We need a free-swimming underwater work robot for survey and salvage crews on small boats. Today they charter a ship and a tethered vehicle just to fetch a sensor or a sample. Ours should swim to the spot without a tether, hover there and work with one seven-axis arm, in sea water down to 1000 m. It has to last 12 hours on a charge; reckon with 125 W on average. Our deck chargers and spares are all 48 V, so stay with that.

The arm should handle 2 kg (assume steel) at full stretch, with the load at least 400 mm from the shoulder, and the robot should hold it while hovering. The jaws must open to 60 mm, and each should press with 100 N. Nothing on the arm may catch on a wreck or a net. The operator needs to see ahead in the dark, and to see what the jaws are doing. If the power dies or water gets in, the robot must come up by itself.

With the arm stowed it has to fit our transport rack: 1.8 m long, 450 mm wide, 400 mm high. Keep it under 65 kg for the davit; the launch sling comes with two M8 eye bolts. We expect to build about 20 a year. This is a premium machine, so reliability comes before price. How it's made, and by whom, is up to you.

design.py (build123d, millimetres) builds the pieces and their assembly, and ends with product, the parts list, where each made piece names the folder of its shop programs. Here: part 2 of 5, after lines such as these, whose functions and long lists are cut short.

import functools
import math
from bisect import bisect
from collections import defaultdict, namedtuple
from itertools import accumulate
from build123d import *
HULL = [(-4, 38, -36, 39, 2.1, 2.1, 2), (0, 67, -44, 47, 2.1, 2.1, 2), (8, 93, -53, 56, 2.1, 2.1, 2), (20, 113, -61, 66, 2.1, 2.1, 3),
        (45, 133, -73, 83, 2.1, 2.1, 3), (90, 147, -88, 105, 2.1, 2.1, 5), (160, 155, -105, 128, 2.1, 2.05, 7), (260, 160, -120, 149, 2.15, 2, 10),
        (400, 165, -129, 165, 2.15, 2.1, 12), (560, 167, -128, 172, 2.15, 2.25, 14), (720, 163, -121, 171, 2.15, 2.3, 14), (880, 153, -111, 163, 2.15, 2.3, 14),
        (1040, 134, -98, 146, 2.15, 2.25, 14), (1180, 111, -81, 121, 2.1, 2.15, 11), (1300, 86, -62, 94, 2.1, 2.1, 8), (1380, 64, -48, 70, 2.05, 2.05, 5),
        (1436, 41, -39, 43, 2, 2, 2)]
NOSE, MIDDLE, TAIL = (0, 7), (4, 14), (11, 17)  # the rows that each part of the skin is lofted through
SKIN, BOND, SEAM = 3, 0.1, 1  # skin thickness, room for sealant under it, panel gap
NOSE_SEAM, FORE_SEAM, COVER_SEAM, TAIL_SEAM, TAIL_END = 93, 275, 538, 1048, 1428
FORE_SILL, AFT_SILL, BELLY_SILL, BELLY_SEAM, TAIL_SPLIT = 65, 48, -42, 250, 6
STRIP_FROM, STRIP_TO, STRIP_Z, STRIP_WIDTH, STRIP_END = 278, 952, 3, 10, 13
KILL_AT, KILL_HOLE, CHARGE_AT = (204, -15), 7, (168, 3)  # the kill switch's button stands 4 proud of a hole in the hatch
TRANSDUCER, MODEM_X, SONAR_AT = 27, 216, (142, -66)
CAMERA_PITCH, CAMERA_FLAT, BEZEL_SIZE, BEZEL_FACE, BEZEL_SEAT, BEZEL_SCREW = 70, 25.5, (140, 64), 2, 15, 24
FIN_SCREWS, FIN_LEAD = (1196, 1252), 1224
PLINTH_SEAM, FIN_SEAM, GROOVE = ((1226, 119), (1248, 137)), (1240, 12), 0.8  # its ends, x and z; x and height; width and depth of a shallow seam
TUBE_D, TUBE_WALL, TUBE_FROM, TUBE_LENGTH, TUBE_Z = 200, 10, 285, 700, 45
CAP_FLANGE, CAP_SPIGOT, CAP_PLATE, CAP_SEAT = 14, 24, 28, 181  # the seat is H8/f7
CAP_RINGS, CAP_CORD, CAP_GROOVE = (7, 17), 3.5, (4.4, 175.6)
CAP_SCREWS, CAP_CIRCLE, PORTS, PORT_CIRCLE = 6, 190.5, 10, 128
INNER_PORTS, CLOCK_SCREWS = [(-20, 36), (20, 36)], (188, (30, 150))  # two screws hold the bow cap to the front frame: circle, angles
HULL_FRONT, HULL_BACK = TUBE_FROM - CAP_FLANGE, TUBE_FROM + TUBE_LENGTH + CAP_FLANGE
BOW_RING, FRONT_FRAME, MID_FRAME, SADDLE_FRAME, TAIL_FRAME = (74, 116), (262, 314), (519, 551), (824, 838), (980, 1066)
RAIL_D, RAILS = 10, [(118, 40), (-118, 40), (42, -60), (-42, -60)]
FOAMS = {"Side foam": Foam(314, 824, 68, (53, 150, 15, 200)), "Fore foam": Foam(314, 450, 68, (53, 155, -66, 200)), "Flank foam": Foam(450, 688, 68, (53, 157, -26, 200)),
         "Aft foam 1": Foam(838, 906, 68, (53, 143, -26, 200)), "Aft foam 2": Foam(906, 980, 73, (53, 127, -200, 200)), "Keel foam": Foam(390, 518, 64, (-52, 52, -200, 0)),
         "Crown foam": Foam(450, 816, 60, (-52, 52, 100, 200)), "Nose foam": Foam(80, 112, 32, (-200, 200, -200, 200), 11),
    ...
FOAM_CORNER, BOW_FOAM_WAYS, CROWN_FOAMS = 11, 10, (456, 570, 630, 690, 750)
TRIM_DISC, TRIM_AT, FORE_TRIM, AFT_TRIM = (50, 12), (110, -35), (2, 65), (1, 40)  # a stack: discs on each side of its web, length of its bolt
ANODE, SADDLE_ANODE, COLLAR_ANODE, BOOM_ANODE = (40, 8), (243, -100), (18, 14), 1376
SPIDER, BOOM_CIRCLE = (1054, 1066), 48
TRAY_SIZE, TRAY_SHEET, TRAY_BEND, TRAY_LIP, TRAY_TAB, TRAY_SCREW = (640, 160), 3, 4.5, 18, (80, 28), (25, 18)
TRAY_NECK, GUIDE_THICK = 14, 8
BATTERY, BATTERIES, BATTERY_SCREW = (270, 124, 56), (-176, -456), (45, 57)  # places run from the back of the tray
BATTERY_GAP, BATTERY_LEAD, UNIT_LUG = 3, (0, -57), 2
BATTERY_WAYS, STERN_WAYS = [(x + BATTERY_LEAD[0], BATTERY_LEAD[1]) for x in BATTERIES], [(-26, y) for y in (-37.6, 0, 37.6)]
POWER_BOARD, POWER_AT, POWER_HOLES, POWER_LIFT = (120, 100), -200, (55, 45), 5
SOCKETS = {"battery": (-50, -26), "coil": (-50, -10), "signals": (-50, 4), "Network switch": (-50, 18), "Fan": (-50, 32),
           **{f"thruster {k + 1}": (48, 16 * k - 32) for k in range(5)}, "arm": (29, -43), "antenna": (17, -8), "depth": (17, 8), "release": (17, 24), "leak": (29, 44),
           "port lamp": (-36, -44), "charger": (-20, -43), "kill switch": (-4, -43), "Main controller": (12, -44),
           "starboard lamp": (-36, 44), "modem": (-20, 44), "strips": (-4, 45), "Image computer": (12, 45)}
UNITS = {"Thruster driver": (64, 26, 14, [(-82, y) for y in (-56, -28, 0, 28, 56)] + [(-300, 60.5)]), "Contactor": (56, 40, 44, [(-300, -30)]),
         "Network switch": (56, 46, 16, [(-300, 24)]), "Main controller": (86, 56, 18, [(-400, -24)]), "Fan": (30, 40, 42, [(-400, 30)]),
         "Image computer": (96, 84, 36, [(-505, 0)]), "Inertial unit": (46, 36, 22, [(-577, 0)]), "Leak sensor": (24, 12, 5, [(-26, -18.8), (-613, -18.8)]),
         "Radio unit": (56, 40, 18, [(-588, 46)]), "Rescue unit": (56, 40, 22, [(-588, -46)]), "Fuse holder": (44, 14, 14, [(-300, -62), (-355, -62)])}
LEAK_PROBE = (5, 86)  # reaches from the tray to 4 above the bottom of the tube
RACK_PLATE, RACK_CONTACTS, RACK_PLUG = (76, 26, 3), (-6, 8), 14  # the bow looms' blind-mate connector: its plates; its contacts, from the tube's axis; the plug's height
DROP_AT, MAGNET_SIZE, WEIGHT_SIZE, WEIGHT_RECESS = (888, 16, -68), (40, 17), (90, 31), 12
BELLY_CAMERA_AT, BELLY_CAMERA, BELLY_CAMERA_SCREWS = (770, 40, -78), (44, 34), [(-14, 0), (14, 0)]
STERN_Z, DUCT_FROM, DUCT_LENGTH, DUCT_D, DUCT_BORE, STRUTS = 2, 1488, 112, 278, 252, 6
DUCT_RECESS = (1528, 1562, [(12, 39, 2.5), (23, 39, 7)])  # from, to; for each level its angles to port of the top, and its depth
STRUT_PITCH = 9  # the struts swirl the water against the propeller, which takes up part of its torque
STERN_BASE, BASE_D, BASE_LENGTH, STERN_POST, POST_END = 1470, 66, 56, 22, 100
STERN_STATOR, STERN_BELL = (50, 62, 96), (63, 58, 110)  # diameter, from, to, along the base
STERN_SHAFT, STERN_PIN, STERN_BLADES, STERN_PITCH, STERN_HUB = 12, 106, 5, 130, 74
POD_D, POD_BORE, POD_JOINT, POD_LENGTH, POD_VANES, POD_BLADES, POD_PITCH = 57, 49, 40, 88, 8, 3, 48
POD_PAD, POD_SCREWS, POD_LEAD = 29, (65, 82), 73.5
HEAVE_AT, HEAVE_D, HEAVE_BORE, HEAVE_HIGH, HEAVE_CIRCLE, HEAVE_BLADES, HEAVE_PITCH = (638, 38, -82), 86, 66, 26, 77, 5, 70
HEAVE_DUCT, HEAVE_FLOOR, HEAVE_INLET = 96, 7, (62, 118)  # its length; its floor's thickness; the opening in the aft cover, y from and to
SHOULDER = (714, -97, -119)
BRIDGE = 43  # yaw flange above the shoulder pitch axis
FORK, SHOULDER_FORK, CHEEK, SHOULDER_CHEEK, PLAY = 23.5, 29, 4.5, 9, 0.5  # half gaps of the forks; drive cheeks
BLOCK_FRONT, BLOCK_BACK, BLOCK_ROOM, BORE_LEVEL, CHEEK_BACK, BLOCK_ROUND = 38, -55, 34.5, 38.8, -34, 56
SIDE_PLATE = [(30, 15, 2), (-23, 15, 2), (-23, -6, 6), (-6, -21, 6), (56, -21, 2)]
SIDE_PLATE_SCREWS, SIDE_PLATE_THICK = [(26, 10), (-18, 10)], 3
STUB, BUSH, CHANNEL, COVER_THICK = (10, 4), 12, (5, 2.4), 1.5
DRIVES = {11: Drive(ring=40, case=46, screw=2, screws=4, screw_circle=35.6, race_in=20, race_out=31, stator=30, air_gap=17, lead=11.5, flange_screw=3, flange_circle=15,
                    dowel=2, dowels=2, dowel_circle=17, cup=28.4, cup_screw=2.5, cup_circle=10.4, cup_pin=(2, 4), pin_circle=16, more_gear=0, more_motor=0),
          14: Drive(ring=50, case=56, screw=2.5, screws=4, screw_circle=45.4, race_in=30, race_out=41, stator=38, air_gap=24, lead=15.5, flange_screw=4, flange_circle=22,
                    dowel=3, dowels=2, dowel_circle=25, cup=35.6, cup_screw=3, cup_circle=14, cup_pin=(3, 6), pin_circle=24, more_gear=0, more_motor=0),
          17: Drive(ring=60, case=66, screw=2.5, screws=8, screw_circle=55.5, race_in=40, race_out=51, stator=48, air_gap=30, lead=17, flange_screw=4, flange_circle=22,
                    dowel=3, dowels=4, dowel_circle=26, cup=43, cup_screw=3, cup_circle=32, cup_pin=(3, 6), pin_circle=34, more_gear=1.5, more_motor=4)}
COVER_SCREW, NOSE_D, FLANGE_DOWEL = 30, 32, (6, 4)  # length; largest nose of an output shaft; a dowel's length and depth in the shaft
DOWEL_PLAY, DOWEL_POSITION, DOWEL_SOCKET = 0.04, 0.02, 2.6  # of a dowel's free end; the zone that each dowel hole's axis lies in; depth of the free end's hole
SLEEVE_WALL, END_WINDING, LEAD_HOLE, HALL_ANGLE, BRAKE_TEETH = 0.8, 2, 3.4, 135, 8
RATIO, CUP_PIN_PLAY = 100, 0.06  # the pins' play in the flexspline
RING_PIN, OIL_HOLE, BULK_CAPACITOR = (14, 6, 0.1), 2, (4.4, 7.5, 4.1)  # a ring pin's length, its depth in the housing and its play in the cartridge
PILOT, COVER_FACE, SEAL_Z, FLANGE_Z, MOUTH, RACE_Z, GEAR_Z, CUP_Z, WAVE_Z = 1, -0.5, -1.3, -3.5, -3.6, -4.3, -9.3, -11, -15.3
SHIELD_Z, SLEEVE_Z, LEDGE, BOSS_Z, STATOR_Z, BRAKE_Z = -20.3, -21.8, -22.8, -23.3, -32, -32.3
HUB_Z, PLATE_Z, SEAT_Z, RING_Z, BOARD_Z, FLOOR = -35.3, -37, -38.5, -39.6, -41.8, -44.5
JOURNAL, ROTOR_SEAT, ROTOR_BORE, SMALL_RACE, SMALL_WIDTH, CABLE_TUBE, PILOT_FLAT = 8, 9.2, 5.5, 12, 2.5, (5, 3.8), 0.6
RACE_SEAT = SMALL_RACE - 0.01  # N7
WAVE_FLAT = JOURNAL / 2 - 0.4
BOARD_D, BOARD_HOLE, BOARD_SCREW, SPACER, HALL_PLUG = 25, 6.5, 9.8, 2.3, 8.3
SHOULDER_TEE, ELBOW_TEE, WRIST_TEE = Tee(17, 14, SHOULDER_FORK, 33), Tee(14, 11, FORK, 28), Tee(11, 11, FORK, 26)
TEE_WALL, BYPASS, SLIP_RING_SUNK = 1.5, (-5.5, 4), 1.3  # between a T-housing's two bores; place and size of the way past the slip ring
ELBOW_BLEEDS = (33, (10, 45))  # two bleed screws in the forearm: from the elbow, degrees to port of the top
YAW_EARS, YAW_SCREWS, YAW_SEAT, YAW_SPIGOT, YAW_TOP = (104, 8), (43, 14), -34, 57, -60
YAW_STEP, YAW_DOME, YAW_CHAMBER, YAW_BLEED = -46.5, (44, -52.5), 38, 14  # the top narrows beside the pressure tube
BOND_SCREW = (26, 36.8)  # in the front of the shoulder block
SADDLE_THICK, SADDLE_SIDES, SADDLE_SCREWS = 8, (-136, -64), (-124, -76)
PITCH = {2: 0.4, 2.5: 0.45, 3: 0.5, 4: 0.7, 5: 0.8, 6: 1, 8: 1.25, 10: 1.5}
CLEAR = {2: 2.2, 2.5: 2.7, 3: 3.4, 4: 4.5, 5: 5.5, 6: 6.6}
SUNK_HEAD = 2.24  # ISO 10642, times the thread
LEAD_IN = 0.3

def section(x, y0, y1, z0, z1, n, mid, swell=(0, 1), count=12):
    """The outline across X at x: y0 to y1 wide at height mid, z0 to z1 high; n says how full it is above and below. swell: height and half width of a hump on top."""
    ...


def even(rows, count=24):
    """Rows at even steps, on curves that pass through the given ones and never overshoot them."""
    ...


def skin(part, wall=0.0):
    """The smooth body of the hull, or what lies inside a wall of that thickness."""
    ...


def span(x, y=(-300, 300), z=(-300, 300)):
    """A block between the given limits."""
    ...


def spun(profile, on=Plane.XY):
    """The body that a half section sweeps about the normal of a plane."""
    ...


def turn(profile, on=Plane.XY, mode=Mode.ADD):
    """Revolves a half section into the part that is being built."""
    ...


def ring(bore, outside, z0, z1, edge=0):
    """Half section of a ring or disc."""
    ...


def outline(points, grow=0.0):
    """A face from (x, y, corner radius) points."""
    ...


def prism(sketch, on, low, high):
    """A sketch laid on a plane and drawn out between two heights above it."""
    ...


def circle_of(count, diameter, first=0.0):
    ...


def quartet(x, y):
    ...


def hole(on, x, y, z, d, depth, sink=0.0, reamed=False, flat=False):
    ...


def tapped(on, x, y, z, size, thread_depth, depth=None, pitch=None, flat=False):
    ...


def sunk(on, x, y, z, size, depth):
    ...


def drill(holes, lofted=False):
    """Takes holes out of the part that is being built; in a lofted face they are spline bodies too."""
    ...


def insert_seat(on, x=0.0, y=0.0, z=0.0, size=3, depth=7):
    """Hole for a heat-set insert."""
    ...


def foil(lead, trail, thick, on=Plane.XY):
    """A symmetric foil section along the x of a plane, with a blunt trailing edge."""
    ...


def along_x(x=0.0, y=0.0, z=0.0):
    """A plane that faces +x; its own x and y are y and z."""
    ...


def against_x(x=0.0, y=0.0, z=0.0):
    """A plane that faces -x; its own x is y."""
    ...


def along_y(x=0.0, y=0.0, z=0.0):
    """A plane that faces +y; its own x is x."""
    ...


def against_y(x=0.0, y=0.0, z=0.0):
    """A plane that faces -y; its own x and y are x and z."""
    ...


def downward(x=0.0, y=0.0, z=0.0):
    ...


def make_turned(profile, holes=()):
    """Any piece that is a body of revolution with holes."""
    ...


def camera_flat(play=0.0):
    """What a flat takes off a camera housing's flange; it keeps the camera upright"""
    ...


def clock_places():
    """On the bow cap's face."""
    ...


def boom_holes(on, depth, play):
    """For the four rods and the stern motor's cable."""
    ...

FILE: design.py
def saddle_holes():
    length, middle = SADDLE_FRAME[0] - MID_FRAME[1], SHOULDER[0] - MID_FRAME[1]
    ends = [tapped(on, y, s * SADDLE_THICK / 2, 0, 5, 13.5) for on, s in ((along_x(length), 1), (against_x(), -1)) for y in SADDLE_SCREWS]
    anode = tapped(Plane.XY, *SADDLE_ANODE, SADDLE_THICK, 5, SADDLE_THICK + 2, SADDLE_THICK + 4)
    return ends + [anode] + [hole(Plane.XY, middle + x, SHOULDER[1] + y, SADDLE_THICK, CLEAR[6], SADDLE_THICK) for x, y in quartet(*YAW_SCREWS)]


def make_saddle():
    """Carries the arm between two frames; x runs from its front end."""
    with BuildPart() as saddle:
        add(span((0, SADDLE_FRAME[0] - MID_FRAME[1]), SADDLE_SIDES, (0, SADDLE_THICK)))
        with BuildSketch():
            with Locations((SHOULDER[0] - MID_FRAME[1], SHOULDER[1])):
                Circle(YAW_SPIGOT / 2 + 0.05)
            with Locations((62, sum(SADDLE_SIDES) / 2)):
                SlotOverall(70, 30)
        extrude(amount=SADDLE_THICK, mode=Mode.SUBTRACT)
        drill(saddle_holes())
    return saddle.part


def hull_section(start, end, gap):
    """The section that clears the skin all the way between two places."""
    first, last = TAIL if start > TAIL_SEAM else MIDDLE
    ends = [min(even(HULL[first:last], 400), key=lambda row: abs(row[0] - x)) for x in (start, end)]
    _, halves, bottoms, tops, aboves, belows, mids = zip(*ends)
    wall = SKIN + gap
    rim = section(0, wall - min(halves), min(halves) - wall, max(bottoms) + wall, min(tops) - wall, (min(aboves), min(belows)), sum(mids) / 2)
    return Face(along_x().to_local_coords(rim))


def foam_holes(name):
    """For the rails or rods that a block is threaded on, and for cables."""
    thick = FOAMS[name].thick
    top, arm_cable = Plane.XY.offset(thick), [(116, -8, 14)] if name.startswith("Aft") else []
    if name.startswith("Tail"):
        return boom_holes(top, thick, 0.1)
    if name == "Bow foam":
        return [hole(top, s * CAMERA_PITCH / 2, BOW_FOAM_WAYS, 0, 20, thick, flat=True) for s in (-1, 1)]
    rails = [(y, z, RAIL_D + 0.2) for y, z in {"Keel foam": RAILS[2:], "Chin foam": [], "Crown foam": [], "Nose foam": []}.get(name, RAILS[:1])]
    return [hole(top, y, z, 0, d, thick, flat=True) for y, z, d in rails + arm_cable]


def make_foam(name):
    """A buoyancy block, seen from aft; those of the port side are turned over."""
    start, end, thick, (y0, y1, z0, z1), gap = FOAMS[name]
    with BuildPart() as foam:
        with BuildSketch():
            add(hull_section(start, end, gap))
            with Locations((y0, z0)):
                Rectangle(y1 - y0, z1 - z0, align=Align.MIN, mode=Mode.INTERSECT)
            if HULL_FRONT < start < HULL_BACK:
                with Locations((0, TUBE_Z)):
                    Circle(TUBE_D / 2 + (BOND if name == "Crown foam" else 0.5), mode=Mode.SUBTRACT)
            if name == "Bow foam":  # room for the service pocket and the sonar
                with Locations((-132, -40), (132, -40)):
                    RectangleRounded(120, 160, FOAM_CORNER, mode=Mode.SUBTRACT)
            if name == "Nose foam":  # room for the leads of cameras and lamps
                with Locations((0, 6)):
                    RectangleRounded(176, 50, FOAM_CORNER, mode=Mode.SUBTRACT)
            if name in ("Tail foam 1", "Tail foam 2", "Tail foam 3"):  # ways of the key to the lower rails' screws
                for y, z in RAILS[2:]:
                    SlotCenterPoint((1.3 * y, 1.3 * z), (1.07 * y, 1.07 * z), 2 * FOAM_CORNER, mode=Mode.SUBTRACT)
            if TAIL_SEAM < start < FIN_LEAD:  # way of the antenna's lead
                with Locations((7, 130)):
                    RectangleRounded(36, 80, FOAM_CORNER, mode=Mode.SUBTRACT)
            if name == "Tail foam 1":  # ways of the lower thrusters' leads
                for side in (-1, 1):
                    SlotCenterPoint((side * 100, -35), (side * 68, -6), 2 * FOAM_CORNER, mode=Mode.SUBTRACT)
        extrude(amount=thick)
        drill(foam_holes(name))
    return foam.part


# ================================================================ pressure hull
def tube_profile():
    bore, seat = TUBE_D - 2 * TUBE_WALL, CAP_SPIGOT + 2
    end = [(bore, seat + 1), (CAP_SEAT, seat), (CAP_SEAT, 2), (CAP_SEAT + 1.4, 0), (TUBE_D, 0, 0.5)]
    return end + [(d, TUBE_LENGTH - z, *c) for d, z, *c in end[::-1]]


def tube_holes():
    return [tapped(on, x, y, 0, 4, 9.5) for on in (downward(), Plane.XY.offset(TUBE_LENGTH)) for x, y in circle_of(CAP_SCREWS, CAP_CIRCLE)]


def cap_profile():
    """The wet face is at z = 0; the grooves take 3.5 mm O-rings."""
    spigot, (width, root), end = CAP_SEAT - 0.07, CAP_GROOVE, -CAP_FLANGE - CAP_SPIGOT
    grooves = [p for z in CAP_RINGS for p in ((spigot, -CAP_FLANGE - z + width / 2), (root, -CAP_FLANGE - z + width / 2), (root, -CAP_FLANGE - z - width / 2), (spigot, -CAP_FLANGE - z - width / 2))]
    return [(0, 0), (TUBE_D, 0, 0.5), (TUBE_D, -CAP_FLANGE), (spigot, -CAP_FLANGE), *grooves, (spigot, end, 1), (160, end, 0.5), (160, -CAP_PLATE), (0, -CAP_PLATE)]


def port_places():
    return circle_of(PORTS, PORT_CIRCLE, 180 / PORTS) + INNER_PORTS


def cap_holes():
    screws = [h for x, y in circle_of(CAP_SCREWS, CAP_CIRCLE) for h in (hole(Plane.XY, x, y, 0, 7.5, 6, flat=True), hole(Plane.XY, x, y, -6, CLEAR[4], CAP_FLANGE - 6))]
    ports = [tapped(Plane.XY, x, y, 0, 10, 14, CAP_PLATE) for x, y in port_places()]  # M10 bulkhead connectors
    blind = [tapped(Plane.XY, x, y, 0, 5, 9.5) for x, y in [(0, 0)] + clock_places()]  # the anode's screw and the front frame's
    return screws + ports + blind + [tapped(downward(z=-CAP_PLATE), s * TRAY_SCREW[0], -TRAY_SCREW[1], 0, 5, 10.5) for s in (-1, 1)]


def unit_screws(length):
    return [s * (length / 2 - 4) for s in (-1, 1)]


def tray_holes():
    """Tapped holes for the units and the power board."""
    places = [(x + dx, y) for length, _, _, where in UNITS.values() for x, y in where for dx in unit_screws(length)]
    places += [(POWER_AT + x, y) for x, y in quartet(*POWER_HOLES)]
    return [tapped(Plane.XY, x, y, 0, 3, TRAY_SHEET + 1, TRAY_SHEET + 2) for x, y in places]


def tray_cutouts():
    """Leak probes, battery screws and the ways of the leads: x, y, diameter."""
    return [(x, y, LEAK_PROBE[0] + 1) for x, y in UNITS["Leak sensor"][3]] + [(x0 + x, y, CLEAR[5]) for x0 in BATTERIES for x, y in quartet(*BATTERY_SCREW)] + [(x, y, 12) for x, y in BATTERY_WAYS + STERN_WAYS]


def make_tray():
    """Its top is z = 0, and it reaches forward from the stern cap at x = 0."""
    (length, width), t, r = TRAY_SIZE, TRAY_SHEET, TRAY_BEND
    with BuildPart() as tray:
        with BuildSketch(along_x(TRAY_NECK - length)):
            with Locations((0, -TRAY_LIP)):
                RectangleRounded(width, 2 * TRAY_LIP, t + r)
                RectangleRounded(width - 2 * t, 2 * (TRAY_LIP - t), r, mode=Mode.SUBTRACT)
                Rectangle(2 * width, 2 * TRAY_LIP, align=(Align.CENTER, Align.MIN), mode=Mode.INTERSECT)
        extrude(amount=length - 2 * TRAY_NECK)
        with BuildSketch(against_y(y=TRAY_TAB[0] / 2)):
            with Locations((-length / 2, TRAY_TAB[1])):
                RectangleRounded(length, 2 * (TRAY_TAB[1] + t), t + r)
                RectangleRounded(length - 2 * t, 2 * TRAY_TAB[1], r, mode=Mode.SUBTRACT)
                Rectangle(2 * length, 80, align=(Align.CENTER, Align.MAX), mode=Mode.INTERSECT)
        extrude(amount=TRAY_TAB[0])
        drill([hole(along_x(x), s * TRAY_SCREW[0], TRAY_SCREW[1], 0, CLEAR[5], t) for x in (0, t - length) for s in (-1, 1)])
        drill(tray_holes() + [hole(Plane.XY, x, y, 0, d, t) for x, y, d in tray_cutouts()])
    return tray.part


def guide_outline():
    with BuildSketch() as disc:
        Circle(TUBE_D / 2 - TUBE_WALL - 0.3)
        with Locations((0, 56)):
            SlotOverall(96, 32, mode=Mode.SUBTRACT)
        with Locations((0, -36)):
            SlotOverall(120, 56, mode=Mode.SUBTRACT)
        with Locations(*[(s * TRAY_SCREW[0], TRAY_SCREW[1]) for s in (-1, 1)]):
            Circle(3, mode=Mode.SUBTRACT)
    return disc.sketch


def make_tray_guide():
    """Slides in the tube and carries the free end of the tray."""
    with BuildPart() as guide:
        extrude(guide_outline(), GUIDE_THICK)
    return guide.part


def make_power_board():
    with BuildPart() as board:
        with BuildSketch():
            Rectangle(*POWER_BOARD)
            with Locations(*quartet(*POWER_HOLES)):
                Circle(1.6, mode=Mode.SUBTRACT)
            with Locations(*[SOCKETS[f"thruster {k + 1}"] for k in range(5)]), Locations((-8, -2.3), (8, -2.3)):
                Circle(1.5, mode=Mode.SUBTRACT)  # pegs of the Mega-Fit sockets
        extrude(amount=1.6)
    return board.part


def make_unit(length, width, height):
    """A bought electronic unit with a screw lug at each end."""
    with BuildPart() as unit:
        with BuildSketch():
            RectangleRounded(length, width, 2)
        extrude(amount=UNIT_LUG)
        with BuildSketch():
            RectangleRounded(length - 16, width, 2)
        extrude(amount=height)
        drill([hole(Plane.XY, x, 0, UNIT_LUG, CLEAR[3], UNIT_LUG) for x in unit_screws(length)])
    return unit.part


def make_leak_sensor():
    with BuildPart() as sensor:
        add(make_unit(*UNITS["Leak sensor"][:3]))
        turn([(0, 0), (LEAK_PROBE[0], 0), (LEAK_PROBE[0], -LEAK_PROBE[1], 1), (0, -LEAK_PROBE[1])])
    return sensor.part


def make_rack_connector(contacts, high):
    """Half of the blind-mate connector, on its mounting plate."""
    width, reach, thick = RACK_PLATE
    with BuildPart() as half:
        add(span((-width / 2, width / 2), (-reach, max(RACK_CONTACTS)), (0, thick)))
        add(span((-width / 2, width / 2), contacts, (0, high)))
        drill([hole(Plane.XY, s * TRAY_SCREW[0], -TRAY_SCREW[1], thick, CLEAR[5], thick) for s in (-1, 1)])
    return half.part


def make_battery():
    with BuildPart() as pack:
        Box(*BATTERY, align=(Align.CENTER, Align.CENTER, Align.MAX))
        fillet(pack.edges().filter_by(Axis.X).group_by(Axis.Z)[0], 6)
        drill([hole(Plane.XY, x, y, 0, 5, 10) for x, y in quartet(*BATTERY_SCREW)])
    return pack.part


def make_connector():
    """M10 bulkhead connector with its mated plug."""
    with BuildPart() as connector:
        turn([(0, -10), (10, -10, 0.8), (10, 0), (13, 0), (13, 9), (11, 10), (8, 17), (0, 17)])
        with BuildSketch():
            RegularPolygon(8, 6, major_radius=False)
        extrude(amount=5)
    return connector.part


# A camera's housing has its flange's face at z = 0 and looks along +z. Its O-ring is squeezed by a fifth between bore and window's rim
CAMERA_HOUSING = [(44, 0), (54, 0, LEAD_IN), (54, -3), (50, -3), (50, -62, 1), (0, -62), (0, -51), (31, -51), (31, -12.2, LEAD_IN), (38.1, -12.2), (38.1, -8.3), (40.4, -8.3),
                  (40.4, -6.2, LEAD_IN), (44.4, -6.2), (44.4, -4.4), (44, -4.4)]
CAMERA_RING = [(34, 2), (41, 2, 0.5), (41, 0), (44, 0, 0.5), (44, -6.2, 0.6), (30, -6.2), (30, -2)]
CAMERA_MODULE = [(0, -43), (14, -43), (14, -51), (30.9, -51, 0.5), (30.9, -26), (26, -26), (26, -13), (21, -13), (18, -16), (12, -14.5), (0, -13.6)]
LAMP_BODY = [(0, -44), (20, -44, 2), (20, -32), (26, -32, 0.6), (26, -3), (32, -3), (32, 2, 1), (24, 2), (22, -1), (0, -1)]
LAMP_LENS = [(0, -1), (21, -1), (20, 1.2), (15, 2.8), (8, 3.7), (0, 4)]
TRANSDUCER_BODY = [(0, -28), (12, -28), (14, -20), (TRANSDUCER - 0.1, -20, 1), (TRANSDUCER - 0.1, 0, 0.5), (22, 0), (21, -1), (12, 0), (0, 0.4)]
PANEL_SOCKET = [(0, -14), (10, -14, 0.6), (10, 0), (18, 0), (18, 6), (14, 7), (14, 18, 1), (0, 18)]
BLANKING_PLUG = [(0, -10), (10, -10, 0.8), (10, 0), (16, 0), (16, 5, 1), (0, 5)]
WATER_SWITCH = BLANKING_PLUG[:-1] + [(4, 5), (4, 9, 0.5), (0, 9)]  # its electrodes stand proud, so that they drain
BELLY_CAMERA_BODY = [(0, 0), (BELLY_CAMERA[0], 0, 1), (BELLY_CAMERA[0], -BELLY_CAMERA[1], 1), (26, -BELLY_CAMERA[1]), (20, -BELLY_CAMERA[1] - 3), (10, -BELLY_CAMERA[1] - 4.6), (0, -BELLY_CAMERA[1] - 5)]
KILL_SWITCH = PANEL_SOCKET[:-1] + [(KILL_HOLE - 1, 18), (KILL_HOLE - 1, 41, 0.5), (0, 41)]


def camera_holes():
    return [tapped(downward(z=-62), 0, 0, 0, 10, 14, 17)]


def make_camera_housing():
    with BuildPart() as housing:
        turn(CAMERA_HOUSING)
        add(camera_flat(), mode=Mode.SUBTRACT)
        drill(camera_holes())
    return housing.part


def spanner_holes():
    """For a pin spanner, in the face of a camera's ring"""
    return [hole(Plane.XY, x, y, CAMERA_RING[0][1], 2, 2.5) for x, y in circle_of(2, 37.5, 90)]


TRIM_PROFILE = ring(CLEAR[6], TRIM_DISC[0], 0, TRIM_DISC[1], 0.5)
DROP_WEIGHT = [(0, 0), (MAGNET_SIZE[0] + 1, 0), (MAGNET_SIZE[0] + 1, WEIGHT_RECESS, 1), (WEIGHT_SIZE[0], WEIGHT_RECESS, 1), (WEIGHT_SIZE[0], WEIGHT_RECESS - WEIGHT_SIZE[1], 3),
               (0, WEIGHT_RECESS - WEIGHT_SIZE[1])]


# ================================================================ thrusters: z runs aft
def blade(stations, pitch, at):
    """A propeller blade along +x from (radius, chord, thickness) stations, twisted to an even pitch."""
    wires = []
    for radius, chord, thick in stations:
        angle = math.atan2(pitch, 2 * math.pi * radius)
        wires.append(foil(-chord / 2, chord / 2, thick, Plane((radius, 0, at), x_dir=(0, -math.cos(angle), math.sin(angle)), z_dir=(1, 0, 0))))
    return Solid.make_loft(wires)


def strut(r0, r1, root, tip, pitch=0.0):
    """A radial strut along +x; root and tip are leading edge, trailing edge and thickness. It is pitched about the middle of its root."""
    middle, (along, aside) = (root[0] + root[1]) / 2, circle_of(1, 2, pitch)[0]
    return Solid.make_loft([foil(lead - middle, trail - middle, thick, Plane((r, 0, middle), x_dir=(0, -aside, along), z_dir=(1, 0, 0))) for r, (lead, trail, thick) in ((r0, root), (r1, tip))], ruled=True)


def hub_screw_planes():
    return [Plane((x, y, 12), z_dir=(x, y, 0)) for x, y in circle_of(2, STERN_HUB + 4, 90)]


def make_stern_duct():
    """Duct, struts and the fairing over the motor's base; z = 0 is the front of that base, and +y is up."""
    z0, outer, inner = DUCT_FROM - STERN_BASE, DUCT_D / 2, DUCT_BORE / 2
    z1, front = z0 + DUCT_LENGTH, TAIL_END + SEAM - STERN_BASE
    with BuildPart() as duct:
        with BuildSketch(Plane.XZ):
            with BuildLine():
                Spline((outer - 6, z1), (outer - 1.5, z0 + 70), (outer, z0 + 30), (outer - 1, z0 + 4))
                ThreePointArc((outer - 1, z0 + 4), (outer - 4.5, z0), (outer - 8, z0 + 3))
                Spline((outer - 8, z0 + 3), (inner + 1, z0 + 26), (inner, z0 + 65), (inner + 2.5, z1))
                ThreePointArc((inner + 2.5, z1), (outer - 8.2, z1 + 1.5), (outer - 6, z1))
            make_face()
        revolve(axis=Axis.Z)
        turn([(0, front), (87, front, 1), (STERN_HUB + 4, -8), (STERN_HUB + 4, 24), (STERN_HUB, BASE_LENGTH), (0, BASE_LENGTH)])
        with PolarLocations(0, STRUTS):
            add(strut(30, inner + 5, (z0 + 2, BASE_LENGTH - 2, 9), (z0 + 16, z0 + 46, 6), STRUT_PITCH))
        turn([(0, front), (80, front), (BASE_D + 0.2, -4), (BASE_D + 0.2, BASE_LENGTH), (0, BASE_LENGTH)], mode=Mode.SUBTRACT)
        split = TAIL_SPLIT - STERN_Z  # the tail's seam runs on along the hub
        add(span((-50, 50), (split - SEAM / 2, split + SEAM / 2), (front, -8)) - spun([(0, front), (87 - 2 * GROOVE, front), (STERN_HUB + 4 - 2 * GROOVE, -8), (0, -8)]), mode=Mode.SUBTRACT)
        x0, x1, levels = DUCT_RECESS
        for first, last, depth in levels:
            with BuildSketch(Plane.XZ.rotated((0, 0, 90 + first))) as recess:
                with Locations((outer + 5 - depth, (x0 + x1) / 2 - STERN_BASE)):
                    Rectangle(10, x1 - x0)
            revolve(recess.sketch, Axis.Z, last - first, mode=Mode.SUBTRACT)
        drill([sunk(p, 0, 0, 0, 4, 7) for p in hub_screw_planes()])
    return duct.part

def stern_base_profile():
    bush, stator = STERN_SHAFT + 2, STERN_STATOR[1]
    return [(32, 0, 0.5), (BASE_D, 0, 0.5), (BASE_D, BASE_LENGTH, 0.5), (STERN_POST + 4, BASE_LENGTH), (STERN_POST + 4, stator, LEAD_IN), (STERN_POST - 0.05, stator),
            (STERN_POST - 0.05, POST_END - 1, 0.5), (bush, POST_END - 1, LEAD_IN), (bush, 46, LEAD_IN), (32, 46)]


def stern_base_holes():
    back = Plane.XY.offset(BASE_LENGTH)
    rods = [h for x, y in circle_of(4, BOOM_CIRCLE, 45) for h in (hole(back, x, y, 0, 11, BASE_LENGTH - 10, flat=True), hole(Plane.XY, x, y, 10, CLEAR[6], 10))]
    return rods + [hole(back, 18, 0, 0, 8, BASE_LENGTH)] + [tapped(p, 0, 0, (BASE_D - STERN_HUB - 4) / 2, 4, 10) for p in hub_screw_planes()]


def stern_bell_profile():
    d, z0, z1 = STERN_BELL
    return [(d - 5, z0, 0.5), (d, z0, 0.5), (d, POST_END + 3, 0.5), (24, POST_END + 3), (24, z1, 0.5), (STERN_SHAFT, z1, LEAD_IN), (STERN_SHAFT, POST_END + 0.1, LEAD_IN), (d - 5, POST_END + 0.1)]


def stern_pin_hole(radius):
    return [hole(along_x(), 0, STERN_PIN + 0.5, radius, 4, 2 * radius, reamed=True)]


# The shaft's thrust collar bears on the front bush; M8 holds the propeller
STERN_SHAFT_PROFILE = [(0, 39), (20, 39, 0.5), (20, 44.9, LEAD_IN), (STERN_SHAFT - 0.03, 44.9), (STERN_SHAFT - 0.03, 113, 0.5), (8, 113), (8, 127, 0.8), (0, 127)]
PROPELLER_SEAT = 116


def make_stern_propeller():
    d, z0, z1 = STERN_BELL
    with BuildPart() as propeller:
        with BuildSketch(Plane.XZ):
            with BuildLine():
                Polyline((13, 130), (0, 130), (0, z0), (STERN_HUB / 2, z0), (STERN_HUB / 2, 98))
                RadiusArc((STERN_HUB / 2, 98), (13, 130), -42)
            make_face()
        revolve(axis=Axis.Z)
        with PolarLocations(0, STERN_BLADES):
            add(blade([(31, 40, 8), (60, 52, 6), (92, 62, 4.5), (DUCT_BORE / 2 - 4, 50, 3)], STERN_PITCH, 88))
        turn(ring(DUCT_BORE - 6, DUCT_D, z0, 130), mode=Mode.SUBTRACT)
        turn([(0, z0), (d + 0.3, z0), (d + 0.3, POST_END + 3.3), (24.3, POST_END + 3.3), (24.3, z1), (STERN_SHAFT + 0.3, z1), (STERN_SHAFT + 0.3, 113.4), (8.4, 113.4), (8.4, PROPELLER_SEAT),
              (21, PROPELLER_SEAT), (21, 131), (0, 131)], mode=Mode.SUBTRACT)
        add(span((-21, 21), (-2.05, 2.05), (POST_END, STERN_PIN + 2.8)), mode=Mode.SUBTRACT)  # takes the drive pin
    return propeller.part


def guard_screw_planes():
    return [Plane((x, y, POD_JOINT - 5), z_dir=(x, y, 0)) for x, y in circle_of(2, POD_D, 90)]


def make_pod_guard():
    """Front half of a small thruster's duct, with its inlet vanes."""
    with BuildPart() as guard:
        turn([(POD_BORE + 3, 0), (POD_D, 0, 1.5), (POD_D, POD_JOINT, 1), (POD_BORE + 4.2, POD_JOINT), (POD_BORE + 4.2, POD_JOINT - 9), (POD_BORE, POD_JOINT - 9), (POD_BORE, 5)])
        turn([(0, 0), (4, 0), (5, 1.5), (10, 1.5, 1.5), (10, 9), (0, 9)])
        with PolarLocations(0, POD_VANES):
            add(span((4, POD_BORE / 2 + 2), (-0.7, 0.7), (3, 9)))
        drill([sunk(p, 0, 0, 0, 2, 2.4) for p in guard_screw_planes()])
    return guard.part


def pod_pad():
    return along_x(POD_PAD)


def nozzle_holes():
    return [hole(p, 0, 0, -1, 1.6, 8) for p in guard_screw_planes()]


def make_pod_nozzle():
    """Rear half of the duct: struts, the hub that carries the motor, and the foot on +x."""
    with BuildPart() as nozzle:
        turn([(POD_BORE, POD_JOINT - 9), (POD_BORE + 4, POD_JOINT - 9, 0.5), (POD_BORE + 4, 58), (POD_D - 2, 59), (POD_D - 2, 66), (POD_BORE + 3.5, 66.5), (POD_BORE + 3.5, 68), (POD_D - 2, 68.5),
              (POD_D - 3, 80), (POD_BORE, POD_LENGTH), (POD_BORE - 4, POD_LENGTH), (POD_BORE - 1, 76), (POD_BORE, 66)])
        with PolarLocations(0, 4):
            add(span((POD_BORE / 2 + 1, POD_D / 2 - 0.4), (-1.2, 1.2), (POD_JOINT + 0.5, 80)))
        with PolarLocations(0, 8, 22.5):
            add(span((POD_BORE / 2 + 1.1, POD_D), (-4, 4), (45, 54)), mode=Mode.SUBTRACT)
        turn([(0, 48), (26, 48), (26, 62), (20, 76), (10, 85), (0, POD_LENGTH - 1)])
        with PolarLocations(0, 4):
            add(strut(5, POD_BORE / 2 + 0.5, (60, 83, 6.5), (63, 82, 6.5)))
        add(span((POD_BORE / 2 - 1.5, POD_PAD), (-5, 5), (POD_SCREWS[0] - 5, POD_SCREWS[1] + 4)))
        turn([(0, 47), (10.1, 47), (10.1, 70), (0, 70)], mode=Mode.SUBTRACT)
        drill([insert_seat(pod_pad(), 0, z, depth=6) for z in POD_SCREWS] + [hole(pod_pad(), 0, POD_LEAD, 0, 4, POD_PAD - 8)])
        add(span((6, 10.5), (-2, 2), (47, POD_LEAD + 1)), mode=Mode.SUBTRACT)  # way of the motor's lead
        add(span((6, 15), (-2, 2), (POD_LEAD - 8, POD_LEAD + 1)), mode=Mode.SUBTRACT)
        for screw in guard_screw_planes():
            turn(ring(0, 5, -8.5, -3), screw)
        drill(nozzle_holes())
    return nozzle.part


# Bearing tube, shaft and motor of a small thruster
POD_CLIP, POD_SHIM = 61.35, 0.5  # the thrust goes through the clip and a shim into the rear bush
POD_POST = [(5.5, 27, 0.2), (7.95, 27, LEAD_IN), (7.95, 44), (10, 44, LEAD_IN), (10, 60, LEAD_IN), (5.5, 60, 0.2)]
POD_SHAFT = [(0, 12), (4, 12, 0.5), (4, POD_CLIP), (3.2, POD_CLIP), (3.2, POD_CLIP + 0.65), (4, POD_CLIP + 0.65), (4, 64, LEAD_IN), (0, 64)]
POD_BELL = [(3.98, 21), (23.9, 21, LEAD_IN), (23.9, 45), (19.6, 45), (19.6, 26.15), (3.98, 26.15)]  # pressed on the ground shaft
POD_STATOR = ring(8, 19, 30, 44, LEAD_IN)


def make_pod_propeller():
    with BuildPart() as propeller:
        turn([(0, 11), (14, 11), (22, 15), (27, 22), (27, 45), (0, 45)])
        with PolarLocations(0, POD_BLADES):
            add(blade([(11.5, 15, 2.4), (18, 18, 1.8), (POD_BORE / 2 - 0.5, 16, 1.4)], POD_PITCH, 22))
        turn(ring(POD_BORE - 2, POD_D, 5, 45), mode=Mode.SUBTRACT)
        turn([(0, 10), (10.5, 10), (10.5, 17), (4.2, 17), (4.2, 21), (24, 21), (24, 46), (0, 46)], mode=Mode.SUBTRACT)
    return propeller.part


def heave_screws():
    return circle_of(4, HEAVE_CIRCLE, 45)


def make_heave_duct():
    """Two plates, a floor and a collar for the thruster; the tube and the skin are its other walls. It is threaded on the starboard rails"""
    (x, y, z), on = HEAVE_AT, Plane(HEAVE_AT)
    outside, inside = ((x - half, x + half) for half in (HEAVE_DUCT / 2, HEAVE_DUCT / 2 - SKIN))
    with BuildPart() as duct:
        add(span(outside, (y - HEAVE_D / 2 - SKIN - 0.5, 200), (z, TUBE_Z)))
        add(span(outside, (HEAVE_INLET[0] - 2 * SKIN, 200), (TUBE_Z, 200)))
        add(span(inside, (y - HEAVE_D / 2, 200), (z + HEAVE_FLOOR, TUBE_Z)), mode=Mode.SUBTRACT)
        add(span(inside, (HEAVE_INLET[0] - SKIN, 200), (TUBE_Z, 200)), mode=Mode.SUBTRACT)
        turn(ring(HEAVE_D + 0.6, HEAVE_D + 2 * SKIN, -60, 0), on)
        add(skin(MIDDLE, SKIN + 0.5), mode=Mode.INTERSECT)
        turn(ring(0, TUBE_D + 1, HULL_FRONT, HULL_BACK), along_x(z=TUBE_Z), Mode.SUBTRACT)
        add(span(outside, (156, 200), (STRIP_Z - 6, STRIP_Z + 6)), mode=Mode.SUBTRACT)
        turn([(0, 0), (HEAVE_BORE, 0), (HEAVE_BORE, HEAVE_FLOOR - 2), (HEAVE_BORE + 4, HEAVE_FLOOR), (0, HEAVE_FLOOR)], on, Mode.SUBTRACT)
        drill([hole(along_x(outside[1]), *p, 0, RAIL_D + 0.2, HEAVE_DUCT) for p in RAILS if p[0] > 0] + [insert_seat(over(on), *p, depth=5.5) for p in heave_screws()])
        add(span((x + HEAVE_D / 2 - 1, outside[1]), (y - 3, y + 3), (-200, z - HEAVE_HIGH / 2 + 3)), mode=Mode.SUBTRACT)  # way of the thruster's lead
    return duct.part


def make_heave_thruster():
    """The potted stator of a rim-driven thruster."""
    groove = [(HEAVE_BORE, 3 - HEAVE_HIGH), (HEAVE_BORE + 5.4, 3 - HEAVE_HIGH), (HEAVE_BORE + 5.4, -3), (HEAVE_BORE, -3)]
    return make_turned(ring(HEAVE_BORE, HEAVE_D, -HEAVE_HIGH, 0, 0.5)[::-1] + groove, [hole(Plane.XY, x, y, 0, CLEAR[3], HEAVE_HIGH) for x, y in heave_screws()])


def make_heave_rotor():
    with BuildPart() as rotor:
        turn(ring(HEAVE_BORE, HEAVE_BORE + 5.3, 3.05 - HEAVE_HIGH, -3.05))
        with PolarLocations(0, HEAVE_BLADES):
            add(blade([(8, 6, 1.6), (20, 14, 2), (HEAVE_BORE / 2 + 0.4, 20, 2.5)], HEAVE_PITCH, -HEAVE_HIGH / 2))
    return rotor.part


def flanged_bush(bore, outside, flange, length, thick):
    """The flange stands on z = 0."""
    return [(bore, -length), (outside, -length, 0.2), (outside, 0), (flange, 0), (flange, thick), (bore, thick)]


# ================================================================ the arm's drives
# z = 0 is the face of the link that the drive turns; the drive lies below it and is put in from there.
def shaft_d(size):
    return DRIVES[size].race_in + 2


def nose_d(size):
    return min(shaft_d(size), NOSE_D)


def longer(size):
    """How much deeper than the named heights a drive's brake, rear shield and board lie."""
    return DRIVES[size].more_gear + DRIVES[size].more_motor


def flange_places(size):
    return circle_of(4, DRIVES[size].flange_circle, 45)


def dowel_places(size):
    """Dowels carry the output shaft's torque into the link; the screws only clamp."""
    d = DRIVES[size]
    return circle_of(d.dowels, d.dowel_circle, 90 if d.dowels == 2 else 22.5)


def cup_places(size):
    return circle_of(4, DRIVES[size].cup_circle)


def cover_places(size):
    d = DRIVES[size]
    return circle_of(d.screws, d.screw_circle, 180 / d.screws)


def ring_pin_places(size):
    """Two pins, as thick as the cover's screws, carry the circular spline's torque into the housing."""
    return circle_of(2, DRIVES[size].screw_circle, 90)


def cup_pin_places(size):
    """Four pins carry the flexspline's torque into the output shaft."""
    return circle_of(4, DRIVES[size].pin_circle, 22.5)


def drive_steps(size, chamber=0):
    """The stepped bore of a housing: diameter and floor of each step. The first takes the cover's O-ring; chamber narrows the last one round the board."""
    d = DRIVES[size]
    steps, bore, floor = [(d.ring + 2.7, MOUTH - 0.65), (d.ring, LEDGE - d.more_gear)], d.stator + 2 * SLEEVE_WALL + 0.2, FLOOR - longer(size)
    return steps + ([(bore, SEAT_Z - longer(size) - 0.3), (chamber, floor)] if chamber else [(bore, floor)])


def drive_bore(size, chamber=0):
    profile, top = [(0, MOUTH)], MOUTH
    for d, z in drive_steps(size, chamber):
        profile += [(d, top), (d, z)]
        top = z
    return profile + [(0, top)]


def lead_way(size):
    return DRIVES[size].stator / 2 + 2


def drive_holes(size, on):
    """The cover's screws and the ring pins."""
    d = DRIVES[size]
    ledge = LEDGE - d.more_gear
    reach = ledge - (COVER_FACE - COVER_SCREW) + 1.6 * PITCH[d.screw]
    return [tapped(on, x, y, ledge, d.screw, reach) for x, y in cover_places(size)] + [hole(on, x, y, ledge, d.screw, RING_PIN[1], reamed=True) for x, y in ring_pin_places(size)]


def cover_profile(size):
    d, seal = DRIVES[size], shaft_d(size) + 6
    return [(shaft_d(size) + 0.6, COVER_FACE), (d.case, COVER_FACE, 0.5), (d.case, FLANGE_Z), (d.ring - 0.03, FLANGE_Z), (d.ring - 0.03, GEAR_Z, LEAD_IN), (d.race_out, GEAR_Z, LEAD_IN),
            (d.race_out, RACE_Z), (seal, RACE_Z, LEAD_IN), (seal, SEAL_Z), (shaft_d(size) + 0.6, SEAL_Z)]


def cover_holes(size):
    return [sunk(Plane.XY, x, y, COVER_FACE, DRIVES[size].screw, COVER_FACE - GEAR_Z) for x, y in cover_places(size)]


def output_profile(size):
    d, recess = DRIVES[size], PILOT - 1.15
    shoulder = [(nose_d(size), COVER_FACE + 0.2), (shaft_d(size), COVER_FACE + 0.2, LEAD_IN)] if shaft_d(size) > nose_d(size) else []
    return [(8.8, PILOT), (nose_d(size), PILOT, LEAD_IN), *shoulder, (shaft_d(size), RACE_Z), (d.race_in, RACE_Z), (d.race_in, GEAR_Z, LEAD_IN), (CABLE_TUBE[0] + 0.05, GEAR_Z),
            (CABLE_TUBE[0] + 0.05, recess), (8.8, recess)]


def dowel_seats(size):
    return [hole(Plane.XY, x, y, PILOT, DRIVES[size].dowel, FLANGE_DOWEL[1], reamed=True) for x, y in dowel_places(size)]


def output_holes(size):
    d = DRIVES[size]
    return ([tapped(Plane.XY, x, y, PILOT, d.flange_screw, 2 * d.flange_screw - 0.2) for x, y in flange_places(size)] + dowel_seats(size)
            + [tapped(downward(z=GEAR_Z), x, y, 0, d.cup_screw, 5.2) for x, y in cup_places(size)]
            + [hole(downward(z=GEAR_Z), x, -y, 0, d.cup_pin[0], d.cup_pin[1] + CUP_Z - GEAR_Z, reamed=True) for x, y in cup_pin_places(size)])


def make_output_shaft(size):
    """Its nose has a flat that clocks the next link."""
    with BuildPart() as shaft:
        turn(output_profile(size))
        add(span((-30, PILOT_FLAT - nose_d(size) / 2), z=(0, 2)), mode=Mode.SUBTRACT)
        drill(output_holes(size))
    return shaft.part


def pilot_recess(size, on):
    """Takes the nose of an output shaft."""
    radius = nose_d(size) / 2 + 0.02
    return on * (spun(ring(0, 2 * radius, 0, PILOT)) - span((-30, PILOT_FLAT - radius - 0.03))).solid()


def front_shield_profile(size):
    outside = DRIVES[size].ring - 0.03
    return [(10.8, SHIELD_Z), (outside, SHIELD_Z, LEAD_IN), (outside, SLEEVE_Z, LEAD_IN), (15, SLEEVE_Z), (15, BOSS_Z, LEAD_IN), (RACE_SEAT, BOSS_Z, 0.2), (RACE_SEAT, BOSS_Z + SMALL_WIDTH),
            (10.8, BOSS_Z + SMALL_WIDTH)]


def stack_holes(size, top, depth):
    """For the cover's screws and the ring pins, in what they pass through; the housing's bore centres it."""
    screw = DRIVES[size].screw
    return [hole(Plane.XY, x, y, top, d, depth) for d, where in ((CLEAR[screw], cover_places(size)), (screw + RING_PIN[2], ring_pin_places(size))) for x, y in where]


def lead_places(size):
    """Ways of the oil, and of the motor's and the Hall sensors' leads to the board."""
    return [circle_of(1, 2 * DRIVES[size].lead, angle)[0] for angle in (0, HALL_ANGLE)]


def lead_holes(size, top, depth):
    return [hole(Plane.XY, x, y, top, LEAD_HOLE, depth) for x, y in lead_places(size)]


def front_shield_holes(size):
    return stack_holes(size, SHIELD_Z, SHIELD_Z - SLEEVE_Z) + lead_holes(size, SHIELD_Z, SHIELD_Z - SLEEVE_Z)


def sleeve_profile(size):
    """Holds stator, brake and rear shield; its flange is clamped under the front shield."""
    d = DRIVES[size]
    outside, end = d.stator + 2 * SLEEVE_WALL, SEAT_Z - d.more_motor
    return [(d.stator, SLEEVE_Z), (d.ring - 0.03, SLEEVE_Z), (d.ring - 0.03, LEDGE, LEAD_IN), (outside, LEDGE), (outside, end, LEAD_IN), (d.stator, end)]


def sleeve_holes(size):
    return stack_holes(size, SLEEVE_Z, SLEEVE_Z - LEDGE)


def rear_shield_profile(size):
    outside = DRIVES[size].stator - 0.04
    return [(RACE_SEAT, HUB_Z, 0.2), (14.96, HUB_Z, LEAD_IN), (14.96, PLATE_Z), (outside, PLATE_Z), (outside, SEAT_Z, LEAD_IN), (10.8, SEAT_Z), (10.8, HUB_Z - SMALL_WIDTH), (RACE_SEAT, HUB_Z - SMALL_WIDTH)]


def board_places():
    return [(0, s * BOARD_SCREW) for s in (-1, 1)]


def rear_shield_holes(size):
    return [hole(Plane.XY, x, y, PLATE_Z, CLEAR[2], PLATE_Z - SEAT_Z) for x, y in board_places()] + lead_holes(size, PLATE_Z, PLATE_Z - SEAT_Z)


def rotor_shaft_profile(size):
    hub, end = HUB_Z - DRIVES[size].more_motor, SEAT_Z + 0.3 - DRIVES[size].more_motor
    return [(ROTOR_BORE, WAVE_Z), (JOURNAL, WAVE_Z, LEAD_IN), (JOURNAL, BOSS_Z), (ROTOR_SEAT, BOSS_Z), (ROTOR_SEAT, hub), (JOURNAL, hub), (JOURNAL, end, LEAD_IN), (ROTOR_BORE, end)]


def make_rotor_shaft(size):
    with BuildPart() as shaft:
        turn(rotor_shaft_profile(size))
        add(span((WAVE_FLAT, 10), z=(SHIELD_Z + 0.3, 0)), mode=Mode.SUBTRACT)
    return shaft.part


def oil_hole():
    """Lets the oil from the cable tube into the gear's cup."""
    return [hole(along_x(), 0, (CUP_Z + WAVE_Z) / 2, CABLE_TUBE[0] / 2, OIL_HOLE, CABLE_TUBE[0])]


def make_cable_tube(size):
    return make_turned(ring(CABLE_TUBE[1], CABLE_TUBE[0], RING_Z - longer(size), PILOT), oil_hole())


def make_slip_ring_rotor():
    """Its flat leaves the oil a way into the hand."""
    with BuildPart() as rotor:
        turn(ring(0, CABLE_TUBE[1] - 0.05, BOARD_Z + 0.5, PLATE_Z))
        add(span((0.4, 5)), mode=Mode.SUBTRACT)
    return rotor.part


def make_bulk_capacitor():
    """Lies under the rear shield, beside the board."""
    with BuildPart() as capacitor:
        with Locations((-BOARD_D / 2 - 0.3, 0, SEAT_Z)):
            Box(*BULK_CAPACITOR, align=(Align.MAX, Align.CENTER, Align.MAX))
    return capacitor.part


def make_wave_generator(size):
    with BuildPart() as wave:
        turn(ring(0, DRIVES[size].cup - 1.1, SHIELD_Z + 0.3, WAVE_Z, 0.2))
        add(spun(ring(0, JOURNAL + 0.03, LEDGE, 0)) - span((WAVE_FLAT + 0.02, 10)), mode=Mode.SUBTRACT)
    return wave.part


def make_flexspline(size):
    d = DRIVES[size]
    rim, boss = SHIELD_Z + 0.3 - d.more_gear, min(d.race_in + 3, d.cup - 0.6)
    profile = [(6, GEAR_Z), (boss, GEAR_Z), (boss, CUP_Z + 0.5), (d.cup, CUP_Z + 0.5), (d.cup, rim), (d.cup - 1, rim), (d.cup - 1, CUP_Z), (6, CUP_Z)]
    return make_turned(profile, [hole(Plane.XY, x, y, GEAR_Z, bore, 2) for bore, where in ((CLEAR[d.cup_screw], cup_places(size)), (d.cup_pin[0] + CUP_PIN_PLAY, cup_pin_places(size))) for x, y in where])


def make_circular_spline(size):
    d = DRIVES[size]
    lip, back = d.race_out - 2.6, SHIELD_Z - d.more_gear
    profile = [(lip, GEAR_Z), (d.ring - 0.02, GEAR_Z, LEAD_IN), (d.ring - 0.02, back, LEAD_IN), (d.cup + 0.2, back), (d.cup + 0.2, GEAR_Z - 0.9), (lip, GEAR_Z - 0.9)]
    return make_turned(profile, stack_holes(size, GEAR_Z, GEAR_Z - back))


def make_race(bore, outside, width, outer):
    """One ring of a bearing that stands on z = 0."""
    middle = (bore + outside) / 2
    if outer:
        return make_turned([(middle + 0.05, 0), (outside, 0, 0.2), (outside, width, 0.2), (middle + 0.05, width)])
    return make_turned([(bore, 0, 0.2), (middle - 0.05, 0), (middle - 0.05, width), (bore, width, 0.2)])


def make_stator(size):
    """Nine wound teeth in a ring, with the end windings on both faces."""
    d = DRIVES[size]
    top, bottom = SLEEVE_Z - 0.2, STATOR_Z - d.more_motor
    with BuildPart() as stator:
        turn(ring(d.air_gap + 0.5, d.stator - 0.04, bottom + END_WINDING, top - END_WINDING))
        turn(ring(d.air_gap + 1.5, d.stator - 2.6, bottom, top, 0.6))
        with PolarLocations(0, 9, 20):
            add(span((0, d.stator / 2 - 2), (-0.8, 0.8)), mode=Mode.SUBTRACT)
    return stator.part


def make_motor_rotor(size):
    d = DRIVES[size]
    return make_turned(ring(ROTOR_SEAT + 0.04, d.air_gap, STATOR_Z - d.more_motor + END_WINDING - 0.4, BOSS_Z - 0.3, 0.2))


def make_brake(size):
    """A spring pushes its pin between the teeth of the disc, and a coil draws it back; so it holds in oil as it does dry."""
    top = BRAKE_Z - 0.9
    return make_turned(ring(15, DRIVES[size].stator - 0.04, PLATE_Z, top, 0.2), [hole(Plane.XY, x, y, top, 2, top - PLATE_Z) for x, y in board_places()] + lead_holes(size, top, top - PLATE_Z))


def make_brake_disc(size):
    radius = DRIVES[size].lead - 1
    with BuildPart() as disc:
        turn([(ROTOR_SEAT + 0.04, BRAKE_Z), (2 * radius, BRAKE_Z), (2 * radius, BRAKE_Z - 0.8), (13, BRAKE_Z - 0.8), (13, HUB_Z + 0.2), (ROTOR_SEAT + 0.04, HUB_Z + 0.2)])
        with PolarLocations(0, BRAKE_TEETH):
            add(span((radius - 2.5, radius + 1), (-1.8, 1.8)), mode=Mode.SUBTRACT)
    return disc.part


def make_joint_board():
    with BuildPart() as board:
        with BuildSketch():
            Circle(BOARD_D / 2)
            Circle(BOARD_HOLE / 2, mode=Mode.SUBTRACT)
            with Locations(*board_places()):
                Circle(1.1, mode=Mode.SUBTRACT)
        extrude(amount=1)
    return board.part


# ================================================================ the arm's links: x runs to the jaws, the driven cheek is on +y
def roll_floor(tee):
    return DRIVES[tee.pitch].ring / 2 + TEE_WALL


def roll_flange(tee):
    """From the pitch axis to the face of the next link."""
    return roll_floor(tee) - FLOOR


def tee_front(tee):
    return DRIVES[tee.pitch].case / 2 + PLAY


def elbow_bleeds():
    x, angles = ELBOW_BLEEDS
    ways = [Vector(0, -math.sin(math.radians(a)), -math.cos(math.radians(a))) for a in angles]
    return [Plane(Vector(x, 0, 0) + out * (DRIVES[ELBOW_TEE.roll].case / 2), x_dir=(1, 0, 0), z_dir=out) for out in ways]


def tee_holes(tee):
    """Bus and oil go from the pitch drive's floor up beside its sleeve, and through the wall to the roll drive."""
    side, floor, ledge = along_y(y=tee.gap), along_x(roll_floor(tee)), LEDGE - DRIVES[tee.pitch].more_gear
    ways = [hole(side, lead_way(tee.pitch), 0, ledge, 5, ledge - FLOOR + longer(tee.pitch), flat=True)]
    ways += [hole(floor, y, 0, 0, d, roll_floor(tee) - lead_way(tee.pitch), flat=True) for y, d in [(0, 5)] + [BYPASS] * (tee == WRIST_TEE)]
    bleeds = [tapped(p, 0, 0, 0, 3, 8, 9)._replace(sink=SUNK_HEAD * 3 + 0.6) for p in elbow_bleeds() if tee == ELBOW_TEE]
    return drive_holes(tee.pitch, side) + drive_holes(tee.roll, along_x(roll_flange(tee))) + ways + bleeds


def make_tee(tee):
    """T-housing: a pitch drive across, a roll drive along."""
    with BuildPart() as housing:
        with BuildSketch(against_y(y=tee.gap + MOUTH)):
            Circle(tee.barrel)
            Rectangle(tee.barrel + 1, 2 * tee.barrel, align=(Align.MIN, Align.CENTER))
        extrude(amount=2 * tee.gap + MOUTH - PLAY)
        add(span((tee_front(tee), 100)), mode=Mode.SUBTRACT)
        turn(ring(0, DRIVES[tee.roll].case, tee_front(tee), roll_flange(tee) + MOUTH), along_x())
        turn([(0, 0), (STUB[0] - 0.03, 0), (STUB[0] - 0.03, STUB[1], LEAD_IN), (0, STUB[1])], against_y(y=PLAY - tee.gap))
        turn(drive_bore(tee.pitch), along_y(y=tee.gap), Mode.SUBTRACT)
        turn(drive_bore(tee.roll), along_x(roll_flange(tee)), Mode.SUBTRACT)
        drill(tee_holes(tee))
    return housing.part


def yaw_holes():
    """On top are the connector's port and the bleed screw, at the highest point of the oil."""
    ears = [tapped(downward(z=YAW_SEAT), x, y, 0, 6, YAW_EARS[1] + 2, YAW_EARS[1] + 4) for x, y in quartet(*YAW_SCREWS)]
    top, roof = downward(z=YAW_TOP), FLOOR - longer(17) - YAW_TOP
    return drive_holes(17, Plane.XY) + ears + [tapped(top, 0, 0, 0, 10, roof + 3, roof + 6), tapped(top, YAW_BLEED, 0, 0, 6, 8, roof + 2)]


def ear_outline(grow=0.0):
    reach, radius = YAW_EARS[0] / 2, DRIVES[17].case / 2
    return outline([(s * x, s * y, r) for s in (1, -1) for x, y, r in ((reach, -19, 7), (reach, 19, 7), (0, radius + 1.7, radius))], grow)


def make_yaw_housing():
    """Hangs inside the fairing, from the saddle"""
    case = DRIVES[17].case
    with BuildPart() as housing:
        turn([(0, MOUTH), (case, MOUTH), (case, YAW_SEAT), (YAW_SPIGOT - 0.04, YAW_SEAT), (YAW_SPIGOT - 0.04, YAW_STEP, 0.5), (YAW_DOME[0], YAW_STEP), YAW_DOME, (0, YAW_DOME[1])])
        with BuildSketch(Plane.XY.offset(YAW_TOP)):
            SlotCenterPoint((YAW_BLEED / 2 - 1.5, 0), (0, 0), 20)
        extrude(amount=YAW_DOME[1] - YAW_TOP)
        add(prism(ear_outline(), Plane.XY, YAW_SEAT, YAW_SEAT + YAW_EARS[1]))
        turn(drive_bore(17, YAW_CHAMBER), mode=Mode.SUBTRACT)
        drill(yaw_holes())
    return housing.part


def flange_holes(size, on, thick):
    """Screws into an output shaft, through a wall that stands on the plane."""
    return [sunk(on, x, y, thick, DRIVES[size].flange_screw, thick - PILOT) for x, y in flange_places(size)]


def dowel_socket(on, x, y, z, dowel):
    """A reamed slip fit for the free end of a dowel; its floor is flat, as the cheeks are thin."""
    return hole(on, x, y, z, dowel + DOWEL_PLAY, DOWEL_SOCKET, reamed=True, flat=True)


def dowel_holes(size, on):
    """For the dowels of an output shaft, in the floor of the pilot recess."""
    return [dowel_socket(over(on), x, -y, -PILOT, DRIVES[size].dowel) for x, y in dowel_places(size)]


def bush_seat(on, x=0.0):
    return hole(on, x, 0, 0, BUSH, STUB[1], flat=True)


SHOULDER_CHEEK_SCREWS, SHOULDER_DOWELS = [(-44, 18), (-24, 37), (26, BORE_LEVEL)], [(-48, 8), (14, BORE_LEVEL)]
UPPER_CHEEK_SCREWS, UPPER_DOWELS = [(x, z) for x in (14, 50) for z in (-7.5, 7.5)], [(26, 15), (38, -15)]
WRIST_CHEEK_SCREWS, WRIST_DOWELS = [(5.8, -9), (5.8, 9)], [(5.8, 0)]
OIL_SLOPE, OIL_RISER = 10, -45.5


def cheek_seats(gap, screws, dowels, depth=7.0):
    """Where an idle cheek is fixed to its fork."""
    side = against_y(y=-gap)
    return [tapped(side, x, z, 0, 3, depth) for x, z in screws] + [hole(side, x, z, 0, 3, 4, reamed=True) for x, z in dowels]


def oil_plugs():
    """Mouths of the drilled oil and cable ways in the shoulder fork; the arm is filled at the bottom one, under vacuum."""
    slope = math.radians(OIL_SLOPE)
    back = Plane((BLOCK_BACK, 0, BORE_LEVEL + BLOCK_BACK * math.tan(slope)), z_dir=(-math.cos(slope), 0, -math.sin(slope)))
    return [against_y(0, -SHOULDER_FORK, BORE_LEVEL), downward(0, SHOULDER_FORK + 4.8, SIDE_PLATE[-1][1]), back, Plane((OIL_RISER, 0, BRIDGE))]


def shoulder_fork_holes():
    outer, top = SHOULDER_FORK + SHOULDER_CHEEK, downward(z=BRIDGE)
    cross, riser, feed, vent = oil_plugs()
    ways = [tapped(cross, 0, 0, 0, 6, 8, 2 * SHOULDER_FORK + 6, flat=True), tapped(riser, 0, 0, 0, 6, 8, BORE_LEVEL - SIDE_PLATE[-1][1] + 0.9, flat=True),
            tapped(vent, 0, 0, 0, 6, 8, BRIDGE + 1, flat=True), tapped(feed, 0, 0, 0.6, 6, 8.6, 56)]
    ways += [hole(Plane.XY, 0, 0, BRIDGE - PILOT, 4.5, 4, flat=True), hole(against_y(y=SHOULDER_FORK + PILOT), 0, 0, 0, 4.5, 4.5, flat=True)]
    port = [hole(against_x(BLOCK_BACK), 0, 0, 0, 14, 1.15, flat=True), tapped(against_x(BLOCK_BACK), 0, 0, 0, 10, 8.5, 10.2, pitch=1, flat=True)]
    seat = BRIDGE - BLOCK_ROOM + (16 - SUNK_HEAD * 4) / 2  # the rear screws are sunk through the arch
    yaw = [hole(top, x, y, seat, CLEAR[4], seat - PILOT, sink=16) for x, y in flange_places(17) if x < 0]
    yaw += [h for h in flange_holes(17, top, BRIDGE - BLOCK_ROOM) if h.at.X > 0]
    plate = [tapped(along_y(y=outer), x, -z, 0, 3, 5.8) for x, z in SIDE_PLATE_SCREWS]
    pins = dowel_holes(17, top) + dowel_holes(17, along_y(y=SHOULDER_FORK))
    return (ways + yaw + flange_holes(17, along_y(y=SHOULDER_FORK), SHOULDER_CHEEK) + pins + port + plate + [tapped(along_x(BLOCK_FRONT), *BOND_SCREW, 0, 2, 8.7)]
            + cheek_seats(SHOULDER_FORK, SHOULDER_CHEEK_SCREWS, SHOULDER_DOWELS))


def block_outline():
    """Side view of the shoulder block: it arches over the barrel and leaves room to pitch 120 degrees."""
    knee = (-BLOCK_ROOM * math.cos(math.radians(30)), BLOCK_ROOM / 2)
    foot = (knee[0] - (knee[1] + 16) * math.tan(math.radians(30)), -16)
    with BuildSketch() as block:
        with BuildLine():
            Polyline((0, BLOCK_ROOM), (BLOCK_FRONT, BLOCK_ROOM), (BLOCK_FRONT, BRIDGE - 4), (BLOCK_FRONT - 4, BRIDGE), (BLOCK_BACK, BRIDGE), (BLOCK_BACK, foot[1]), foot, knee)
            RadiusArc(knee, (0, BLOCK_ROOM), BLOCK_ROOM)
        make_face()
    return block.sketch
